Chiropodists and pedicure salons need nail nippers for thick toenails. Household clippers do not open far enough for these nails, and weak hands tire on them. The tool is squeezed in one hand, bites from both sides of the nail, opens again by itself and is used all day. The underside of the jaws must lie close against a rounded toe.

Between clients the nippers are washed, disinfected and steam sterilised. For storage they must lock shut with nothing loose to lose, and the lock must stay out of the way during work. This is a middle-priced professional tool: cost matters, but it has to last for years and take resharpening.

The maker is a hand-instrument forge and grinding shop. Skilled hand work is limited to pairing and sharpening, and small hardware must be standard stock.

| Need | Target or limit |
| --- | --- |
| Volume | 20,000 a year |
| Length, locked shut | 155 mm at most |
| Mass | 125 g at most |
| Cutting edge | 15 mm or longer |
| Opening at the tips | 12 mm or more |
| Leverage at mid-edge, hand 75 mm behind the pivot | 3 to 1 or more |
| Span over the handles, open | 100 mm at most |
| Gap between edges, squeezed shut | 0.03 mm at most |
| Squeeze | 100 N in use; 200 N without lasting bend |
| Opening force at the hand, shut | 5 to 8 N |
| Lock | holds 50 N at the handle ends; tips 0.5 mm apart at most |
| Life of the self-opening action | 2 million strokes |
| Sterilising | steam at 134 °C, repeatedly |

---

**What the squeeze does to the tool**

A 100 N squeeze at 75 mm has to give at least 300 N at mid-edge, so mid-edge can lie no more than 25 mm from the pivot. The proof case is 200 N. It loads the pivot hardest when the jaws bear close behind the edge, about 11 mm from the pivot: 200 × 75 / 11.2 + 200 = about 1,540 N. Repeated steam at 134 °C wears out most plastics, glues and platings, so every piece is stainless steel.

**Layout: leverage against hand span**

1. *Two crossed arms on one pivot.* The joint and its reliefs take up the first 14 mm in front of the pivot. The edge runs from there to the tip at 30.7 mm, which gives 16.6 mm of edge with its middle at 22.4 mm. The leverage is 75 / 22.4 = 3.3.

2. *A swing of 25 degrees.* The tips open 2 × 30.7 × sin 12.5° = 13.3 mm, and the handles span about 88 mm at their widest. A swing of 35 degrees would open the tips 18 mm, but the span would grow to about 102 mm, over the limit.

3. *A lap joint, not a box joint.* A box joint guides the arms better, but it divides the 9 mm head into three leaves, and one arm must be opened to pass the other through. That is skilled work on every pair. A lap gives two 4.5 mm plates that can be milled and ground from the open side. The lap faces are about 19 mm long with 0.01 mm play, so the tips can shift only about 0.02 mm out of level.

**Edges that meet and do not pass**

4. *Wedge and hollow.* Each edge has a 25 degree hollow-ground bevel, with steeper 28 degree facets. The underside is ground to a 50 mm radius along the edge, which hollows it by 0.7 mm to suit the toe.

5. *Where a hard squeeze goes.* The closing faces lean 0.03 degrees so that the tips touch first. The heels then stand 2 × 16.6 × tan 0.03° = 0.017 mm apart. Small flats behind the heels, about 1.1 mm long, take over when the squeeze is hard. The handles never touch.

6. *Opening stop.* The rear corner of each joint plate meets the other arm's shoulder at 25 degrees, while the spring is still compressed.

**Arms and pivot**

7. *Arms in 420 stainless, drop forged, hardened to about 52 HRC.* Arms cut from plate would need their rounded backs and grip flutes machined. Forging gives both in the same dies. Each handle has nine flutes, 0.55 mm deep, on both sides of the parting plane. The handle is weakest at the spring peg's hole: 200 N × 48 mm on a section modulus of about 39 mm³ gives 250 MPa. The lower joint plate sees 15 N·m on about 99 mm³, or 150 MPa. The hardened steel yields well above 1,000 MPa.

8. *A shouldered rivet, flush on both faces.* The lower arm turns on a 7 mm journal. The 5 mm tail is spread into the upper arm. The journal is 0.01 mm longer than the plate it carries, so setting the rivet clamps only the upper arm. The tail is the weakest section: 1,540 N / 19.6 mm² = 78 MPa in shear.

**Opening by itself**

9. *A barrel spring of flat strip, 27 mm behind the pivot.* A plain wire spring in this room would have a free length of 3.6 times its mean diameter. On ends that rock it can buckle from about 2.6. The overlapping coils of a double volute guide each other and leave no open gaps to pinch skin. The spring is 30.6 mm long free, 28.4 open and 17.2 shut.

10. *Domed pegs.* Each handle tilts 12.5 degrees against the spring, so the end coils rock on domes. A hollow of 10.7 mm radius in the handles makes room for the barrel when shut.

**Locking shut with nothing loose**

11. *A hinged hook between the handle ends.* A ring would have to span about 37 mm and would be a loose part during work. The hook is 1.52 mm sheet, hinged in a slot of the lower arm, and it catches a 2 mm pin in the upper arm. At 50 N, bending and pull below the notch give about 60 MPa.

12. *A leaf spring on the hook's hub.* It drops into a notch of the hub when the hook is locked or folded, and its end is the hook's outer stop. Folded, the hook lies along the lower handle's inner side, clear of the other handle. It is formed with its free tip about 3 mm further from the handle than it sits.

**How each piece is made at 20,000 a year**

- Arms: forged with the parting in the middle plane, 9 degrees of draft and 0.8 mm of stock on the head faces. Head, lap and slots are milled and the holes drilled while soft. Lap and bore are ground after hardening.
- Rivet: cold headed; head and journal hardened and ground, tail left soft for spreading.
- Pegs: cold headed in 304 and knurled, to press into blind holes.
- Barrel spring: V-shaped blanks of 0.28 mm 301 strip, wound from their tips. The legs part in a full round to spare the strip there.
- Hook: pierced and blanked soft in 420, hardened and tumbled. Its corners are rounded for the die.
- Leaf: stamped and formed from 0.76 mm 301 strip, with bend radii of 4 and 8 mm.
- Bought: two 2 × 8 mm grooved pins (ISO 8745) and one 2 × 4 mm drive rivet (ISO 8746). The pivot rivet, pegs and springs are specials, though the brief wants stock hardware; stock parts must be found or the buyer asked.

**Order of assembly**

1. Pair the arms, oil the lap and lay the upper arm on the lower.
2. Insert the rivet from below, spread its tail and finish it flush.
3. Grind the edges and flats as a pair, then polish.
4. Press in both pegs and the catch pin.
5. Lay in the leaf and drive its rivet.
6. Push the hook into its slot against the leaf and press in the hinge pin.
7. Squeeze the barrel spring and let it open between the pegs.
8. Try the cut, the return and the lock; clean, oil and pack.

**Check against the brief**

- Volume: the processes suit 20,000 a year; the cost has still to be worked out.
- Length: met, 139 mm locked.
- Mass: met, 115 g.
- Cutting edge: met, 16.6 mm.
- Tip opening: met, 13.3 mm.
- Leverage: met, 3.3 at mid-edge. At the tips it is 2.4.
- Span: met, about 88 mm.
- Edge gap: not shown. The heels stand 0.017 mm apart as ground, and pivot play of up to 0.033 mm can add 0.018 mm. It has to be worked out whether the squeeze closes that; if not, the fit must be tighter.
- 200 N squeeze: met in the handles (250 MPa) and the rivet (78 MPa in shear). With the whole bite, 490 N, on the thin points of the jaws, the bending has still to be worked out and tested.
- Opening force: to be tested, 5.4 N at the hand by estimate. The spring bows on its domes. With legs 1.32 times as wide as the coil's radius it would give an estimated 13 N, so 13 × 27 / 75 = 4.7 N at the hand, which is too little. Thicker strip would use up the fatigue margin, so the legs are 15% wider, 1.52 times the radius: force grows with width, the stress in the legs does not, and 13 × 1.15 × 27 / 75 = 5.4 N. The strip is loaded harder where the legs part, in a round of 1.4 mm radius instead of 2.3, and the 5.4 N rests on an estimate, so the spring has to be tested for both life and opening force.
- Lock: met, about 60 MPa at 50 N. Play in the hook leaves the tips 0.3 mm apart.
- Resharpening: limited. Grinding 0.1 mm off each closing face brings the locked tips to the 0.5 mm limit; after that a shorter hook is needed.
- Spring life: to be tested. The estimated fatigue margin is small.
- Steam: to be tested. All pieces are stainless, but the lap needs oil after cleaning.

Other points stay open. Steel wire will dent the edges. The hook is meant to be swung over after the jaws are shut; swung out first, it can block the handles, so its nose must be reshaped to let the pin push it aside. Its outer stop is only the end of the leaf and takes an estimated 30 N of finger force. A thumb can push harder, so the arm needs a solid stop.

design.py (build123d, millimetres) builds the pieces and their assembly, and ends with product, the parts list, where each made piece names the folder of its shop programs. Its other words: bodies: what moves as one, the first standing still; joins: how the copies of a body hold; joints: a tree, each at 0 in the pose drawn; after: joints that move first; holds_by: the pair that keeps a setting, or hand, or load; flexible: thin and springy; stops: copies that meet at the end of a range; springs: their two ends; order: each copy with the way it comes from, and how far; show: about six seconds of the product at work; stands: false if it is held, hung or bolted down; set: formed after fitting; yearly: how many are made in a year; spec: the ratings, loads, sizes and flows of such a product; tolerances: datums, sizes and fits that matter, by piece.

FILE: design.py
"""Toenail nippers with a lap joint, a barrel spring and a hook latch."""
from functools import cache
from itertools import pairwise
from math import cos, hypot, radians, sin, sqrt, tan

from build123d import *


# Arms: origin on the pivot at mid-thickness, x toward the handle, y = 0 where the edges meet, the lap cut from -z.
# An outline is a list of corners (x, y, radius).
SWING = 25
THICK = 9
JOINT_R, WALL_GAP = 9.6, 0.15  # without the small radius that the wheel leaves at the foot of the lap's wall
STOP_ANGLE, STOP_H, STOP_SLOPE = 43, 1, 40  # the plate's rear corner, which meets the other arm's shoulder when open
SHOULDER_Y, STOP_CLEAR = 2, 0.25  # where that shoulder begins; the corner's height over the lap
TIP_X = -30.7
HEAD_SIDE = [(TIP_X, 0, 0), (-25, 7.6, 15), (9.2, 6.2, 17), (18, 18.6, 0)]
LEAF_FLAT = [(66, 17.4, 60), (86, 19.9, 35)]
HANDLE_INSIDE = [(0, 0, 0), (17, 3.1, 0), (57, 15.3, 100), *LEAF_FLAT, (96.5, 19.2, 4), (99.5, 11.2, 5),
                 (108.5, 10.8, 2.8), (104, 23, 0)]
CORNER_R = 1.7  # inside corners of the outline
SPRING_X, HOLLOW_R = 27, 10.7

# Forging. Rows: x, inner side, back, half breadth, depth of the back's rounding.
# The head and the inner side carry stock; the back, the flutes and the lug's faces stay as forged.
FORGING = [(-32.2, -2.6, 1.5, 5.3, 1.4), (-27, -5.9, 1.5, 5.3, 1.4), (-21, -8.3, 1.5, 5.3, 1.4),
           (-15, -8.6, 1.7, 5.3, 1.4), (-11, -8.4, 4, 5.3, 1.4), (-7, -8.2, 8, 5.3, 1.5), (-1, -8, 8, 5.3, 1.5),
           (7, -9.2, 9, 5.3, 1.8), (12, -5, 10.8, 5.3, 7), (16, -1, 14.1, 4.6, 11), (21, 3, 17.2, 4.1, 7.5),
           (27, 5.7, 18.1, 4.4, 5.8), (33, 6.8, 17.3, 4.4, 5.6), (39, 8.6, 16.6, 4.7, 5), (47, 11, 18, 5.2, 4),
           (58, 14.2, 20.8, 5.9, 3.7), (70, 16.6, 23.8, 6.4, 4.3), (82, 18, 25.3, 6.5, 4.3),
           (92, 18.3, 24.4, 6.1, 3.4), (98, 16.4, 22.2, 5.6, 3.2), (104, 12.8, 18.3, 5.3, 2.9),
           (108.4, 9.7, 14.4, 5.2, 2.1)]
SECTIONS = 48
DRAFT, FORGED_R, STOCK = 9, 1.4, 0.8
LUG = [(94.5, 20.4, 0), (98.6, 9.9, 6), (108.2, 9.7, 3.5), (108.2, 13.6, 0), (104, 16.5, 0), (98, 19.6, 0)]
LUG_THICK = 10
CROTCH_CUT = [(8.5, -10, 0), (11.7, 1.1, 3), (22, 2.9, 0), (22, -10, 0)]  # behind the knuckle
STEP_W, STEP_SLANT = 16.4, 22  # the forged step of the lap
WEB_Z = -2.7  # the forged jaw: its floor along the edge, its section (y, z) and its nose (x, z)
FORGED_BEVEL = [(-3.4, WEB_Z, 7), (-5.8, THICK, 0)]
FORGED_NOSE = [(-31, WEB_Z, 3), (-23.5, 3.2, 25), (-10, THICK, 0)]
FLUTES, FLUTE_X, FLUTE_PITCH = 9, 57.5, 4.25
FLUTE_Z, FLUTE_SLANT, FLUTE_R, FLUTE_DEPTH = 5, 43, 2.2, 0.55  # mirrored on the underside

# Jaws: hollow ground on top; underneath flush, so that the edges are squeezed along their metal.
# Lands, anvils and undersides are ground on the riveted pair.
EDGE_X, EDGE_Z, EDGE_R = -22.3, 0.9 - THICK / 2, 50  # the concave edge: its highest point and its radius
EDGE_T = 0.05  # the land on which the edges meet
TIP_LEAD = 0.03  # degrees: the tips touch first, then the edges, and the anvils take a hard squeeze
HEEL_AT, THROAT_AT, THROAT_L = (-12.9, 1.25), (-10.1, 3.6), 7.4  # the anvil stands between these two reliefs
BEVEL = (10, 25, 0.1, -12.4)  # the wheel's radius, the wedge angle, the land that it leaves, x of its end
FACET = (4.5, 28, EDGE_T, -12.6)  # a waisted wheel, which follows the edge and leaves a facet at tip and heel
WHEEL_LEAN, WHEEL_CORNER = 8, 2.5
NOSE_AT, NOSE_R = (-8.4, -24.2), 30

# Pivot rivet, flush on both faces. The journal is hard, and thicker than the spread tail: riveting leaves it as ground
BORE_D, TAIL_D = 7, 5
PIVOT_PLAY, LAP_PLAY = 0.015, 0.01
HEAD_D, HEAD_H, SINK_D = 10, 1.5, 6

# Handle ends: a sawn slot, and an ISO 8745 pin pressed across it from the underside
PIN_D, PIN_L = 2, 8  # the plain half leads and crosses the slot, the grooved half grips the near cheek
PIN_AT = (102, 13.3)  # hinge and catch
SAW_D, SAW_AT = 40, (104, 5)
FORK_W, CATCH_W = 1.7, 2.5

# Latch: origin on the hinge pin, x toward the catch pin when hooked
LATCH_T, LATCH_HOLE = 1.52, PIN_D + 0.15
LATCH_SWING, LATCH_FOLD = 24.5, 61  # from half out to hooked and to folded
HOOK = [(32.3, -4.4, 2.7), (30.1, 1, 5), (28.5, 3, 0.7), (27.5, 2.1, 0.7),
        (30.3, -2.7, 1.9)]
TAIL = [(-4.3, 3.2, 3), (-6.3, 0.5, 0.6)]  # butts on the leaf's end when hooked
CAM = [(-2.8, 0.6, 0.4), (-3.55, -1.1, 0.4), (-2.9, -2.8, 3.5), (-1.2, -3.5, 0.3), (-0.6, -2.9, 0.4),
       (1, -3.1, 2)]  # a notch for the leaf at hooked and one at folded, and a round lobe between them
LATCH = [(3.5, -1.7, 6), (13, -0.7, 32), (26.3, -5.9, 2), *HOOK, (24.6, -1.6, 1.9), (22.2, 4.7, 1), (11, 6.5, 90),
         (-0.5, 6.2, 2), *TAIL, *CAM]

# Latch spring, a leaf: origin at its rivet on the handle's inner face, z away from that face
LEAF_X = 72
LEAF_T, LEAF_W, LEAF_TIP_W = 0.76, 5.5, 1.5
LEAF_FOOT, LEAF_KNEE, LEAF_TAPER = 10, (14.5, 2.8), (12, 23.4)  # from the rivet: x; x and z; x from and to
LEAF_BEND_R = (4, 8)
LEAF_END = (0.55, 3.7)  # from the hinge pin
LEAF_FREE = (3, -7)  # degrees of preload at foot and knee, shared so that the loaded end lies at LEAF_END
STUD_D, STUD_L, STUD_HEAD = 2, 4, (3.5, 1.2)  # round-head drive rivet, ISO 8746
LEAF_HOLE = STUD_D + 0.2

# Barrel spring, a double volute: a V of strip, wound about z so that its point lies outside.
# It is wound straight, without the bow that its pegs give it
TURNS, BARREL_R, COIL_STEP = 5, 4.7, 0.5
COIL_R = [BARREL_R - k * COIL_STEP / 2 for k in range(2 * TURNS)]  # middle of the strip, half turn by half turn
COIL_Z = [2.7, 5.3, 7.8, 9.7, 11.3, 12.8, 13.9, 14.6, 15.1, 15.3, 15.3]  # outer edge; drawn free, into the pegs' domes
STRIP_T, STRAIGHT_END = 0.28, 0.5  # EN 10151 1.4310 +C1500
LEG_W = 1.52  # times the coil's radius: the legs taper, so that all turns are stressed alike
CROTCH = 2  # half turns to where the legs part, in a full round under the outer band

# Spring peg: origin under the collar, whose dome lets the spring rock
PEG_D, PEG_L, PEG_HOLE_L = 2.5, 4, 4.5
PEG_TIGHT = 0.02  # the shank without its knurl, which adds 0.2
COLLAR_R, COLLAR_H, DOME_R = 2.8, 1, 3.1  # when open, the domes hold the spring 2.2 under its free length
PEG_NOSE = (3, 2.4, 5)  # root, tip and height
PEG_Y = sqrt(HOLLOW_R**2 - COLLAR_R**2)
DOME_Z = COLLAR_H - sqrt(DOME_R**2 - COLLAR_R**2)

# Where the pieces sit on their arm, and the arms on the floor
UNDER_AT = (EDGE_X, 0, EDGE_Z - EDGE_R)
PEG_SEAT = Pos(SPRING_X, PEG_Y) * Rot(X=90)
LATCH_SEAT = Pos(*PIN_AT) * Rot(Z=-90 - LATCH_SWING)
FLAT_FROM, FLAT_TO = (Vector(corner[:2]) for corner in LEAF_FLAT)
FLAT = FLAT_TO - FLAT_FROM
LEAF_SEAT = Plane(FLAT_FROM + FLAT * (LEAF_X - FLAT_FROM.X) / FLAT.X, x_dir=FLAT, z_dir=(FLAT.Y, -FLAT.X, 0)).location
MID_Z = max(row[3] for row in FORGING)
UPPER = Pos(Z=MID_Z) * Rot(Z=SWING / 2 - 90)
LOWER = Pos(Z=MID_Z) * Rot(Z=-SWING / 2 - 90) * Rot(X=180)
DOME = (UPPER * PEG_SEAT * Pos(Z=DOME_Z)).position
SPRING_L = 2 * COIL_Z[-1]

UP = (Align.CENTER, Align.CENTER, Align.MIN)
DOWN = (Align.CENTER, Align.CENTER, Align.MAX)


def slope(angle):
    return tan(radians(angle))


def outline(corners):
    with BuildSketch() as sketch:
        with BuildLine():
            FilletPolyline([c[:2] for c in corners], radius=[c[2] for c in corners], close=True)
        make_face()
    return sketch.face()


def drilled(diameter, depth, point=118):
    """A blind hole down from z = 0, with the drill's point."""
    r = diameter / 2
    with BuildPart() as hole:
        with BuildSketch(Plane.XZ):
            Polygon((0, 1), (0, -depth - r / slope(point / 2)), (r, -depth), (r, 1), align=None)
        revolve()
    return hole.part


def sections():
    """The forging above its parting, at even steps on smooth curves through its rows."""
    guides = [Edge.make_spline([(row[0], row[k]) for row in FORGING]) for k in range(1, 5)]
    for k in range(SECTIONS):
        x = FORGING[0][0] + (FORGING[-1][0] - FORGING[0][0]) * k / (SECTIONS - 1)
        inner, back, half, crown = (g.find_intersection_points(Axis((x, -50, 0), (0, 1, 0)))[0].Y for g in guides)
        lean = half * slope(DRAFT)
        ridge, shoulder = inner + lean + FORGED_R, (inner + lean * (1 - FORGED_R / half), half - FORGED_R)
        flank = back - lean * max(0, 1 - crown / half)  # a round back needs no draft
        curves = ([(inner, 0), shoulder],
                  [shoulder, (inner + lean, half), (ridge, half)],
                  [(ridge, half), (back - crown, half)],
                  [(back - crown, half), (back - 0.65 * crown, half), (flank, 0.55 * half), (back, 0)],
                  [(back, 0), (inner, 0)])
        yield Face(Wire([Edge.make_bezier(*((x, y, z) for y, z in points)) for points in curves]))


@cache
def half_bar():
    """One side of the forging's parting, without what is sunk into the head."""
    with BuildPart() as half:
        bar = loft(list(sections()))
        for row, way in ((FORGING[0], 1), (FORGING[-1], -1)):  # draft on both ends
            split(bisect_by=Plane((row[0] + way * 0.1, 0, 0), z_dir=(way, 0, -slope(DRAFT))))
        extrude(outline(LUG), LUG_THICK / 2, dir=(0, 0, 1), taper=DRAFT)
        with BuildSketch(), Locations((SPRING_X, 0)):
            Circle(HOLLOW_R - STOCK)
        extrude(amount=THICK, taper=-DRAFT, mode=Mode.SUBTRACT)
        extrude(outline(CROTCH_CUT), THICK, dir=(0, 0, 1), taper=-DRAFT, mode=Mode.SUBTRACT)
        for k in range(FLUTES):
            point, normal = bar.find_intersection_points(Axis((FLUTE_X + k * FLUTE_PITCH, 40, FLUTE_Z), (0, -1, 0)))[0]
            skin = Plane(point, x_dir=normal.cross(Axis.Z.direction), z_dir=normal).location
            with Locations(skin * Rot(Z=-FLUTE_SLANT) * Pos(Z=FLUTE_R - FLUTE_DEPTH)):
                Cylinder(FLUTE_R, 3 * FLUTE_PITCH, rotation=(0, 90, 0), mode=Mode.SUBTRACT)
    return half.part


def forged_jaw():
    """What the die sinks into a jaw whose bevel faces +z: the bevel, down to a web along the edge, and the nose."""
    with BuildPart() as sunk:
        with BuildSketch(Plane.YZ):
            add(outline([(3, WEB_Z, 0), *FORGED_BEVEL, (3, THICK, 0)]))
        extrude(amount=TIP_X - 5)
        split(bisect_by=Plane((BEVEL[3] - STOCK, 0, 0), z_dir=(-1, 0, slope(WHEEL_LEAN))))
        with BuildSketch(Plane.XZ):
            add(outline([(TIP_X - 5, WEB_Z, 0), *FORGED_NOSE, (TIP_X - 5, THICK, 0)]))
        extrude(amount=JOINT_R, both=True)
    return sunk.part


@cache
def forging(top):
    """The trimmed forging; top is 1 or -1, the way along z that the bevel faces."""
    floor = STEP_W / 2 - THICK / 2 * slope(DRAFT)
    mouth = STEP_W - floor
    with BuildPart() as part:
        add(half_bar())
        mirror(about=Plane.XY)
        with BuildSketch(Plane.XZ.rotated((0, 0, STEP_SLANT))), Locations((0, -STOCK)):
            add(outline([(-mouth, -THICK, 0), (mouth, -THICK, 0), (floor, 0, 3), (-floor, 0, 3)]))
        extrude(amount=2 * JOINT_R, both=True, mode=Mode.SUBTRACT)
        add(forged_jaw() if top > 0 else forged_jaw().mirror(Plane.XY), mode=Mode.SUBTRACT)
    return part.part


def knuckle(gap):
    """The round of the joint and the corner that stands out of it."""
    face = Rot(Z=-STOP_ANGLE) * Pos(X=JOINT_R + STOP_H / 2) * Rot(Z=STOP_SLOPE)
    with BuildSketch() as sketch:
        with Locations(face):
            Rectangle(JOINT_R, JOINT_R, align=(Align.MAX, Align.CENTER))
        Circle(JOINT_R + STOP_H + gap, mode=Mode.INTERSECT)
        Circle(JOINT_R + gap)
        fillet(sketch.vertices().sort_by_distance(face.position)[:2], CORNER_R)
    return sketch.face()


@cache
def plan(stock=0):
    """The outline of an arm, with stock on the jaw's closing face; it passes well clear of the handle's back."""
    with BuildSketch() as shut:
        add(outline([(120, 0, 0), (120, 40, 0), (20, 40, 0), *HEAD_SIDE[::-1]]))
        mirror(about=Plane.XZ)
    with BuildSketch() as sketch:
        add(knuckle(0))
        with Locations(Pos(TIP_X, stock) * Rot(Z=-TIP_LEAD)):
            Rectangle(-TIP_X, JOINT_R, align=(Align.MIN, Align.MAX))
        add(outline([*HANDLE_INSIDE, (90, 35, 0), (0, 35, 0)]))
        add(shut.sketch, mode=Mode.INTERSECT)
        with Locations((SPRING_X, 0)):
            Circle(HOLLOW_R, mode=Mode.SUBTRACT)
        with Locations(HEEL_AT):
            Circle(CORNER_R, mode=Mode.SUBTRACT)
        with Locations(THROAT_AT):
            SlotOverall(THROAT_L, 2 * CORNER_R, rotation=90, mode=Mode.SUBTRACT)
        fillet(sketch.vertices().sort_by_distance((JOINT_R, CORNER_R))[0], CORNER_R)
    return sketch.face()


def shoulders():
    """The room for the other arm's knuckle, as far as it opens."""
    with BuildSketch() as sketch:
        add(knuckle(WALL_GAP).rotate(Axis.Z, SWING).rotate(Axis.X, 180))
        with Locations((0, SHOULDER_Y)):
            Rectangle(1.5 * JOINT_R, 1.5 * JOINT_R, align=(Align.MIN, Align.MAX))
    return sketch.face()


def lap():
    """What is cut from -z: the round lap face bears, and the stop corner passes clear of the floor beside it."""
    with BuildPart() as cut:
        extrude(Pos(Z=-STOP_CLEAR / 2) * shoulders(), THICK, dir=(0, 0, -1))
        with Locations((0, 0, LAP_PLAY / 2)):
            Cylinder(JOINT_R + WALL_GAP, THICK, align=DOWN)
        with BuildSketch(Plane.XY.offset(STOP_CLEAR)):
            Rectangle(JOINT_R, JOINT_R, align=(Align.MIN, Align.MAX))
            Circle(JOINT_R + WALL_GAP / 3, mode=Mode.SUBTRACT)
        extrude(amount=-THICK)
    return cut.part


def wheel(radius, angle, land, end, waisted=False):
    """A point on the axis of a wheel that lies along x in the bevel, and its half section in (x, r)."""
    centre = Vector(0, radius * sin(radians(angle)), EDGE_Z + land + radius * cos(radians(angle)))
    rim = []
    for x in (TIP_X - 0.5, EDGE_X, end):
        drop = waisted * (EDGE_R - sqrt(EDGE_R**2 - (x - EDGE_X) ** 2))
        rim.append((x, hypot(centre.Y, centre.Z - EDGE_Z - land + drop)))
    with BuildSketch() as sketch:
        with BuildLine():
            ThreePointArc(rim) if waisted else Line(rim[::2])
            Polyline(rim[0], (rim[0][0], 0), (end + rim[2][1] * slope(WHEEL_LEAN), 0), rim[2])
        make_face()
        fillet(sketch.vertices().sort_by_distance(rim[2])[0], WHEEL_CORNER)
    return centre, sketch.face()


@cache
def jaw_cuts():
    """What is ground from a jaw whose bevel faces +z."""
    with BuildPart() as hollows:
        for centre, section in (wheel(*BEVEL), wheel(*FACET, waisted=True)):
            revolve(Pos(centre) * section, Axis(centre, (1, 0, 0)))
    with BuildPart() as nose:
        with BuildSketch(Plane.XZ), Locations(NOSE_AT):
            Rectangle(NOSE_R + 1, NOSE_R + 1, align=(Align.MAX, Align.MIN))
            Circle(NOSE_R, mode=Mode.SUBTRACT)
        extrude(amount=JOINT_R, both=True)
    with BuildPart() as underside, Locations(UNDER_AT):
        Cylinder(EDGE_R, 2 * JOINT_R, rotation=(90, 0, 0))
    return hollows.part, nose.part, underside.part


def arm(top, slot):
    """What both arms share."""
    with BuildPart() as part:
        add(forging(top))
        with Locations((SPRING_X, 0, THICK), (SPRING_X, 0, -THICK)):  # the flats of the head run out in the handle
            Box(70, 50, THICK, align=(Align.MAX, Align.CENTER, Align.CENTER), mode=Mode.SUBTRACT)
        extrude(plan(), THICK, both=True, mode=Mode.INTERSECT)
        add(lap(), mode=Mode.SUBTRACT)
        for cut in jaw_cuts():
            add(cut if top > 0 else cut.mirror(Plane.XY), mode=Mode.SUBTRACT)
        with Locations(SAW_AT):
            Cylinder(SAW_D / 2, slot, mode=Mode.SUBTRACT)
        with Locations(Plane((*PIN_AT, -top * LUG_THICK / 2), z_dir=(0, 0, -top))):
            add(drilled(PIN_D, PIN_L, 140), mode=Mode.SUBTRACT)
        with Locations(PEG_SEAT):
            add(drilled(PEG_D, PEG_HOLE_L), mode=Mode.SUBTRACT)
    return part.part


def make_upper_arm():
    with BuildPart() as part:
        add(arm(1, CATCH_W))
        with Locations((0, 0, THICK / 2)):
            CounterSinkHole(TAIL_D / 2, SINK_D / 2, counter_sink_angle=90)
    return part.part


def make_lower_arm():
    with BuildPart() as part:
        add(arm(-1, FORK_W))
        with Locations((0, 0, THICK / 2)):
            CounterBoreHole(BORE_D / 2, HEAD_D / 2, HEAD_H)
        with Locations(LEAF_SEAT):
            add(drilled(STUD_D, STUD_L), mode=Mode.SUBTRACT)
    return part.part


def rivet_profile():
    """Corners (r, z) from the head to the foot of the tail."""
    head, journal, under_head = HEAD_D / 2 - 0.1, (BORE_D - PIVOT_PLAY) / 2, HEAD_H - THICK / 2
    return [(0, -THICK / 2), (head, -THICK / 2), (head, under_head), (journal, under_head), (journal, LAP_PLAY / 2),
            (TAIL_D / 2, LAP_PLAY / 2)]


def make_pivot_rivet():
    with BuildPart() as part:
        with BuildSketch(Plane.XZ):
            spread = [(TAIL_D / 2, (THICK - SINK_D + TAIL_D) / 2), (SINK_D / 2, THICK / 2), (0, THICK / 2)]
            Polygon(*rivet_profile(), *spread, align=None)
        revolve()
    return part.part


def make_spring_peg():
    root, tip, height = PEG_NOSE
    with BuildPart() as part:
        with Locations((0, 0, DOME_Z)):
            Sphere(DOME_R)
        Cylinder(COLLAR_R, DOME_R, align=UP, mode=Mode.INTERSECT)
        Cone(root / 2, tip / 2, height, align=UP)
        Cylinder((PEG_D + PEG_TIGHT) / 2, PEG_L, align=DOWN)
        chamfer(part.edges().sort_by(Axis.Z)[0], 0.3)
        fillet(part.edges().sort_by(Axis.Z)[-1], 0.4)
    return part.part


def spiral():
    """The middle of the strip, from the point of the V inward."""
    with BuildLine() as path:
        last = PolarLine((BARREL_R + COIL_STEP / 4, -STRAIGHT_END), STRAIGHT_END, 90)
        for radius in COIL_R:
            last = JernArc(last @ 1, last % 1, radius, 180)
        PolarLine(last @ 1, STRAIGHT_END, direction=last % 1)
    return path.wire()


def leg():
    """Inner and outer edge of a leg of the V, at the ends of the half turns."""
    return [(z - LEG_W * radius, z) for z, radius in zip(COIL_Z, COIL_R + COIL_R[-1:])]


def make_barrel_spring():
    rows = leg()
    stretches = list(enumerate(zip(spiral().order_edges(), pairwise([rows[0], *rows, rows[-1]]))))
    with BuildPart() as part:
        for k, (edge, ends) in stretches[::-1]:  # from the innermost half turn outward
            for t in (n / 6 for n in range(7)):
                inner, outer = (a + (b - a) * t for a, b in zip(*ends))
                with BuildSketch(Plane(edge @ t, x_dir=(0, 0, 1), z_dir=edge % t)), Locations((outer, 0)):
                    Rectangle(outer - inner * (k > CROTCH), STRIP_T, align=(Align.MAX, Align.CENTER))
            loft()
            if k == CROTCH:
                with BuildSketch(Plane(edge.arc_center, x_dir=(0, 0, 1), z_dir=edge @ 1 - edge.arc_center)):
                    Ellipse(inner + 0.05, edge.radius * sin(inner / edge.radius))
                extrude(amount=BARREL_R, mode=Mode.SUBTRACT)
        mirror(about=Plane.XY)
    return part.part


def make_latch():
    with BuildPart() as part:
        with BuildSketch():
            add(outline(LATCH))
            Circle(LATCH_HOLE / 2, mode=Mode.SUBTRACT)
        extrude(amount=LATCH_T / 2, both=True)
    return part.part


def leaf_line():
    """Corners (x, z) of the leaf's face toward the handle; its end lies on the latch's cam."""
    end = (LEAF_SEAT.inverse() * Pos(*PIN_AT) * Pos(*LEAF_END) * Pos(Y=LEAF_T)).position
    return [(-LEAF_W / 2, 0), (LEAF_FOOT, 0), LEAF_KNEE, (end.X, end.Z)]


def make_latch_spring():
    wide, narrow = LEAF_TAPER
    end = leaf_line()[-1][0] + 1
    with BuildPart() as part:
        with BuildLine(Plane.XZ):
            FilletPolyline(leaf_line(), radius=LEAF_BEND_R)
        with BuildSketch(Plane.YZ.offset(-LEAF_W / 2)):
            Rectangle(2 * LEAF_W, LEAF_T, align=(Align.CENTER, Align.MIN))
        sweep()
        with BuildSketch():
            Polygon((0, 0), (end, 0), (end, LEAF_TIP_W / 2), (narrow, LEAF_TIP_W / 2), (wide, LEAF_W / 2),
                    (0, LEAF_W / 2), align=None)
            mirror(about=Plane.XZ)
            Circle(LEAF_W / 2)
            Circle(LEAF_HOLE / 2, mode=Mode.SUBTRACT)
        extrude(amount=THICK, both=True, mode=Mode.INTERSECT)
    return part.part


def make_pin(diameter, length):
    with BuildPart() as part:
        Cylinder(diameter / 2, length, align=UP)  # grooved pins without the ridges that grip their holes
        chamfer(part.edges().filter_by(GeomType.CIRCLE), diameter / 10)
    return part.part


def make_drive_rivet():
    across, high = STUD_HEAD
    radius = across**2 / (8 * high) + high / 2
    with BuildPart() as part:
        with Locations((0, 0, high - radius)):
            Sphere(radius)
        split(bisect_by=Plane.XY)
        Cylinder(STUD_D / 2, STUD_L, align=DOWN)
        chamfer(part.edges().sort_by(Axis.Z)[0], 0.2)
    return part.part

if __name__ == "__main__":
    peg, pin = make_spring_peg(), make_pin(PIN_D, PIN_L)
    assembly = Compound(children=[
        LOWER * make_lower_arm(),  # Lower arm-1
        UPPER * make_upper_arm(),  # Upper arm-1
        Location((0, 0, MID_Z)) * make_pivot_rivet(),  # Pivot rivet-1
        LOWER * PEG_SEAT * peg,  # Spring peg-1
        UPPER * PEG_SEAT * peg,  # Spring peg-2
        Location((0, DOME.Y, MID_Z), (0, -90, -90)) * make_barrel_spring(),  # Barrel spring-1
        LOWER * LATCH_SEAT * make_latch(),  # Latch-1
        LOWER * Pos(*PIN_AT, LUG_THICK / 2 - PIN_L) * pin,  # Hinge pin-1
        UPPER * Pos(*PIN_AT, -LUG_THICK / 2) * pin,  # Catch pin-1
        LOWER * LEAF_SEAT * make_latch_spring(),  # Latch spring-1
        LOWER * LEAF_SEAT * Pos(Z=LEAF_T) * make_drive_rivet(),  # Drive rivet-1
    ])

STEEL, STRIP, SOFT = "stainless steel 420", "stainless spring steel 301", "stainless steel 304"
GROOVED = {"bought": f"half-length taper-grooved pin ISO 8745 {PIN_D} x {PIN_L}", "material": SOFT,
           "finish": "stainless steel"}
ON_LAP, IN_BORE, ON_JOURNAL = [-BORE_D, 0, LAP_PLAY / 2], [0, 0, 1], [(BORE_D - PIVOT_PLAY) / 2, 0, -1]
ANVIL = {"at": [THROAT_AT[0] - 1, 0, 0], "place": 0.01}  # in one plane with the edge's land
product = {
    "name": "Toenail nippers",
    "yearly": 20000,
    "stands": False,
    "pieces": {
        "Lower arm": {"folder": "lower_arm", "material": STEEL, "finish": "stainless steel"},
        "Upper arm": {"folder": "upper_arm", "material": STEEL, "finish": "stainless steel"},
        "Pivot rivet": {"folder": "pivot_rivet", "material": STEEL, "finish": "stainless steel", "set": True},
        "Spring peg": {"folder": "spring_peg", "material": SOFT, "finish": "stainless steel"},
        "Barrel spring": {"folder": "barrel_spring", "material": STRIP, "finish": "stainless steel", "flexible": True},
        "Latch": {"folder": "latch", "material": STEEL, "finish": "stainless steel"},
        "Latch spring": {"folder": "latch_spring", "material": STRIP, "finish": "stainless steel", "flexible": True},
        "Hinge pin": GROOVED,
        "Catch pin": GROOVED,
        "Drive rivet": {"bought": f"grooved drive rivet, round head, ISO 8746 {STUD_D} x {STUD_L}", "material": SOFT,
                        "finish": "stainless steel"},
    },
    "bodies": {
        "lower arm": ["Lower arm-1"],
        "upper arm": ["Upper arm-1", "Pivot rivet-1", "Spring peg-2", "Catch pin-1"],
        "latch": ["Latch-1"],
    },
    "joins": [
        ["Pivot rivet-1", "Upper arm-1", "stake"],
        ["Spring peg-1", "Lower arm-1", "press"],
        ["Spring peg-2", "Upper arm-1", "press"],
        ["Hinge pin-1", "Lower arm-1", "press"],
        ["Catch pin-1", "Upper arm-1", "press"],
        ["Drive rivet-1", "Lower arm-1", "press"],
    ],
    "joints": [
        {"name": "squeeze", "type": "hinge", "on": "lower arm", "moves": "upper arm", "at": [0, 0, MID_Z],
         "axis": [0, 0, -1], "range": [0, SWING]},
        {"name": "latch", "type": "hinge", "on": "lower arm", "moves": "latch", "at": (LOWER * LATCH_SEAT).position,
         "axis": [0, 0, -1], "range": [-LATCH_FOLD, LATCH_SWING], "holds_by": ["Latch spring-1", "Latch-1"],
         "after": {"squeeze": SWING}},  # it swings as far at any opening, but hooks only when shut
    ],
    "stops": [
        {"joint": "squeeze", "at": 0, "between": ["Upper arm-1", "Lower arm-1"]},
        {"joint": "squeeze", "at": SWING, "between": ["Upper arm-1", "Lower arm-1"]},
        {"joint": "latch", "at": -LATCH_FOLD, "between": ["Latch-1", "Drive rivet-1"]},
        {"joint": "latch", "at": LATCH_SWING, "between": ["Latch-1", "Latch spring-1"]},
    ],
    "springs": [{"copy": "Barrel spring-1", "from": ["lower arm", [-SPRING_L / 2, DOME.Y, MID_Z]],
                 "to": ["upper arm", [SPRING_L / 2, DOME.Y, MID_Z]]}],
    "order": [  # the arms are riveted, sharpened as a pair and polished before anything else is fitted
        {"put": ["Lower arm-1"]},
        {"put": ["Upper arm-1"], "from": [0, 0, 1], "travel": 20},
        {"put": ["Pivot rivet-1"], "from": [0, 0, -1], "travel": 15},
        {"put": ["Spring peg-1"], "from": (LOWER * PEG_SEAT).z_axis.direction, "travel": 10},
        {"put": ["Spring peg-2"], "from": (UPPER * PEG_SEAT).z_axis.direction, "travel": 10},
        {"put": ["Catch pin-1"], "from": [0, 0, -1], "travel": 15},
        {"put": ["Latch spring-1"], "from": (LOWER * LEAF_SEAT).z_axis.direction, "travel": 25},
        {"put": ["Drive rivet-1"], "from": (LOWER * LEAF_SEAT).z_axis.direction, "travel": 25},
        {"put": ["Latch-1"], "from": (LOWER * LATCH_SEAT).x_axis.direction, "travel": 20},
        {"put": ["Hinge pin-1"], "from": [0, 0, -1], "travel": 15},
        {"put": ["Barrel spring-1"], "from": [0, 0, 1], "travel": 20},  # squeezed by hand to pass the pegs
    ],
    "show": [
        {"move": {"squeeze": SWING}, "seconds": 0.9},
        {"move": {"squeeze": 0}, "seconds": 0.7},
        {"move": {"squeeze": SWING}, "seconds": 0.9},
        {"move": {"latch": LATCH_SWING}, "seconds": 1.3},
        {"move": {"latch": 0}, "seconds": 1.2},
        {"move": {"squeeze": 0}, "seconds": 1},
    ],
    "tolerances": {  # the running fit of the pivot, the two lengths that set the play of the lap, and the tips' lead
        "Lower arm": {"datums": [ON_LAP, IN_BORE],
                      "features": [{"at": IN_BORE, "size": "H6", "ra": 0.4}, ANVIL,
                                   {"at": [(BORE_D + HEAD_D) / 4, 0, THICK / 2 - HEAD_H], "place": 0.4 * LAP_PLAY}]},
        "Upper arm": {"datums": [ON_LAP, IN_BORE], "features": [{"at": IN_BORE, "size": "H8"}, ANVIL]},
        "Pivot rivet": {"datums": [[(BORE_D + HEAD_D) / 4, 0, HEAD_H - THICK / 2], ON_JOURNAL],
                        "features": [{"at": ON_JOURNAL, "size": "h6", "ra": 0.4}, {"at": [TAIL_D / 2, 0, 1], "size": "h8"},
                                     {"at": [(BORE_D + TAIL_D) / 4, 0, LAP_PLAY / 2], "place": 0.4 * LAP_PLAY}]},
    },
    "spec": {
        "grams": 115,
        "use": "wet",
        "celsius": [0, 134],
        "loads": [{"joint": "squeeze", "newtons": 200},
                  {"on": "Latch-1", "newtons": 50, "way": (LOWER * LATCH_SEAT).x_axis.direction,
                   "at": (LOWER * LATCH_SEAT * Pos(X=2 * PIN_AT[1] + PIN_D)).position}],
    },
}
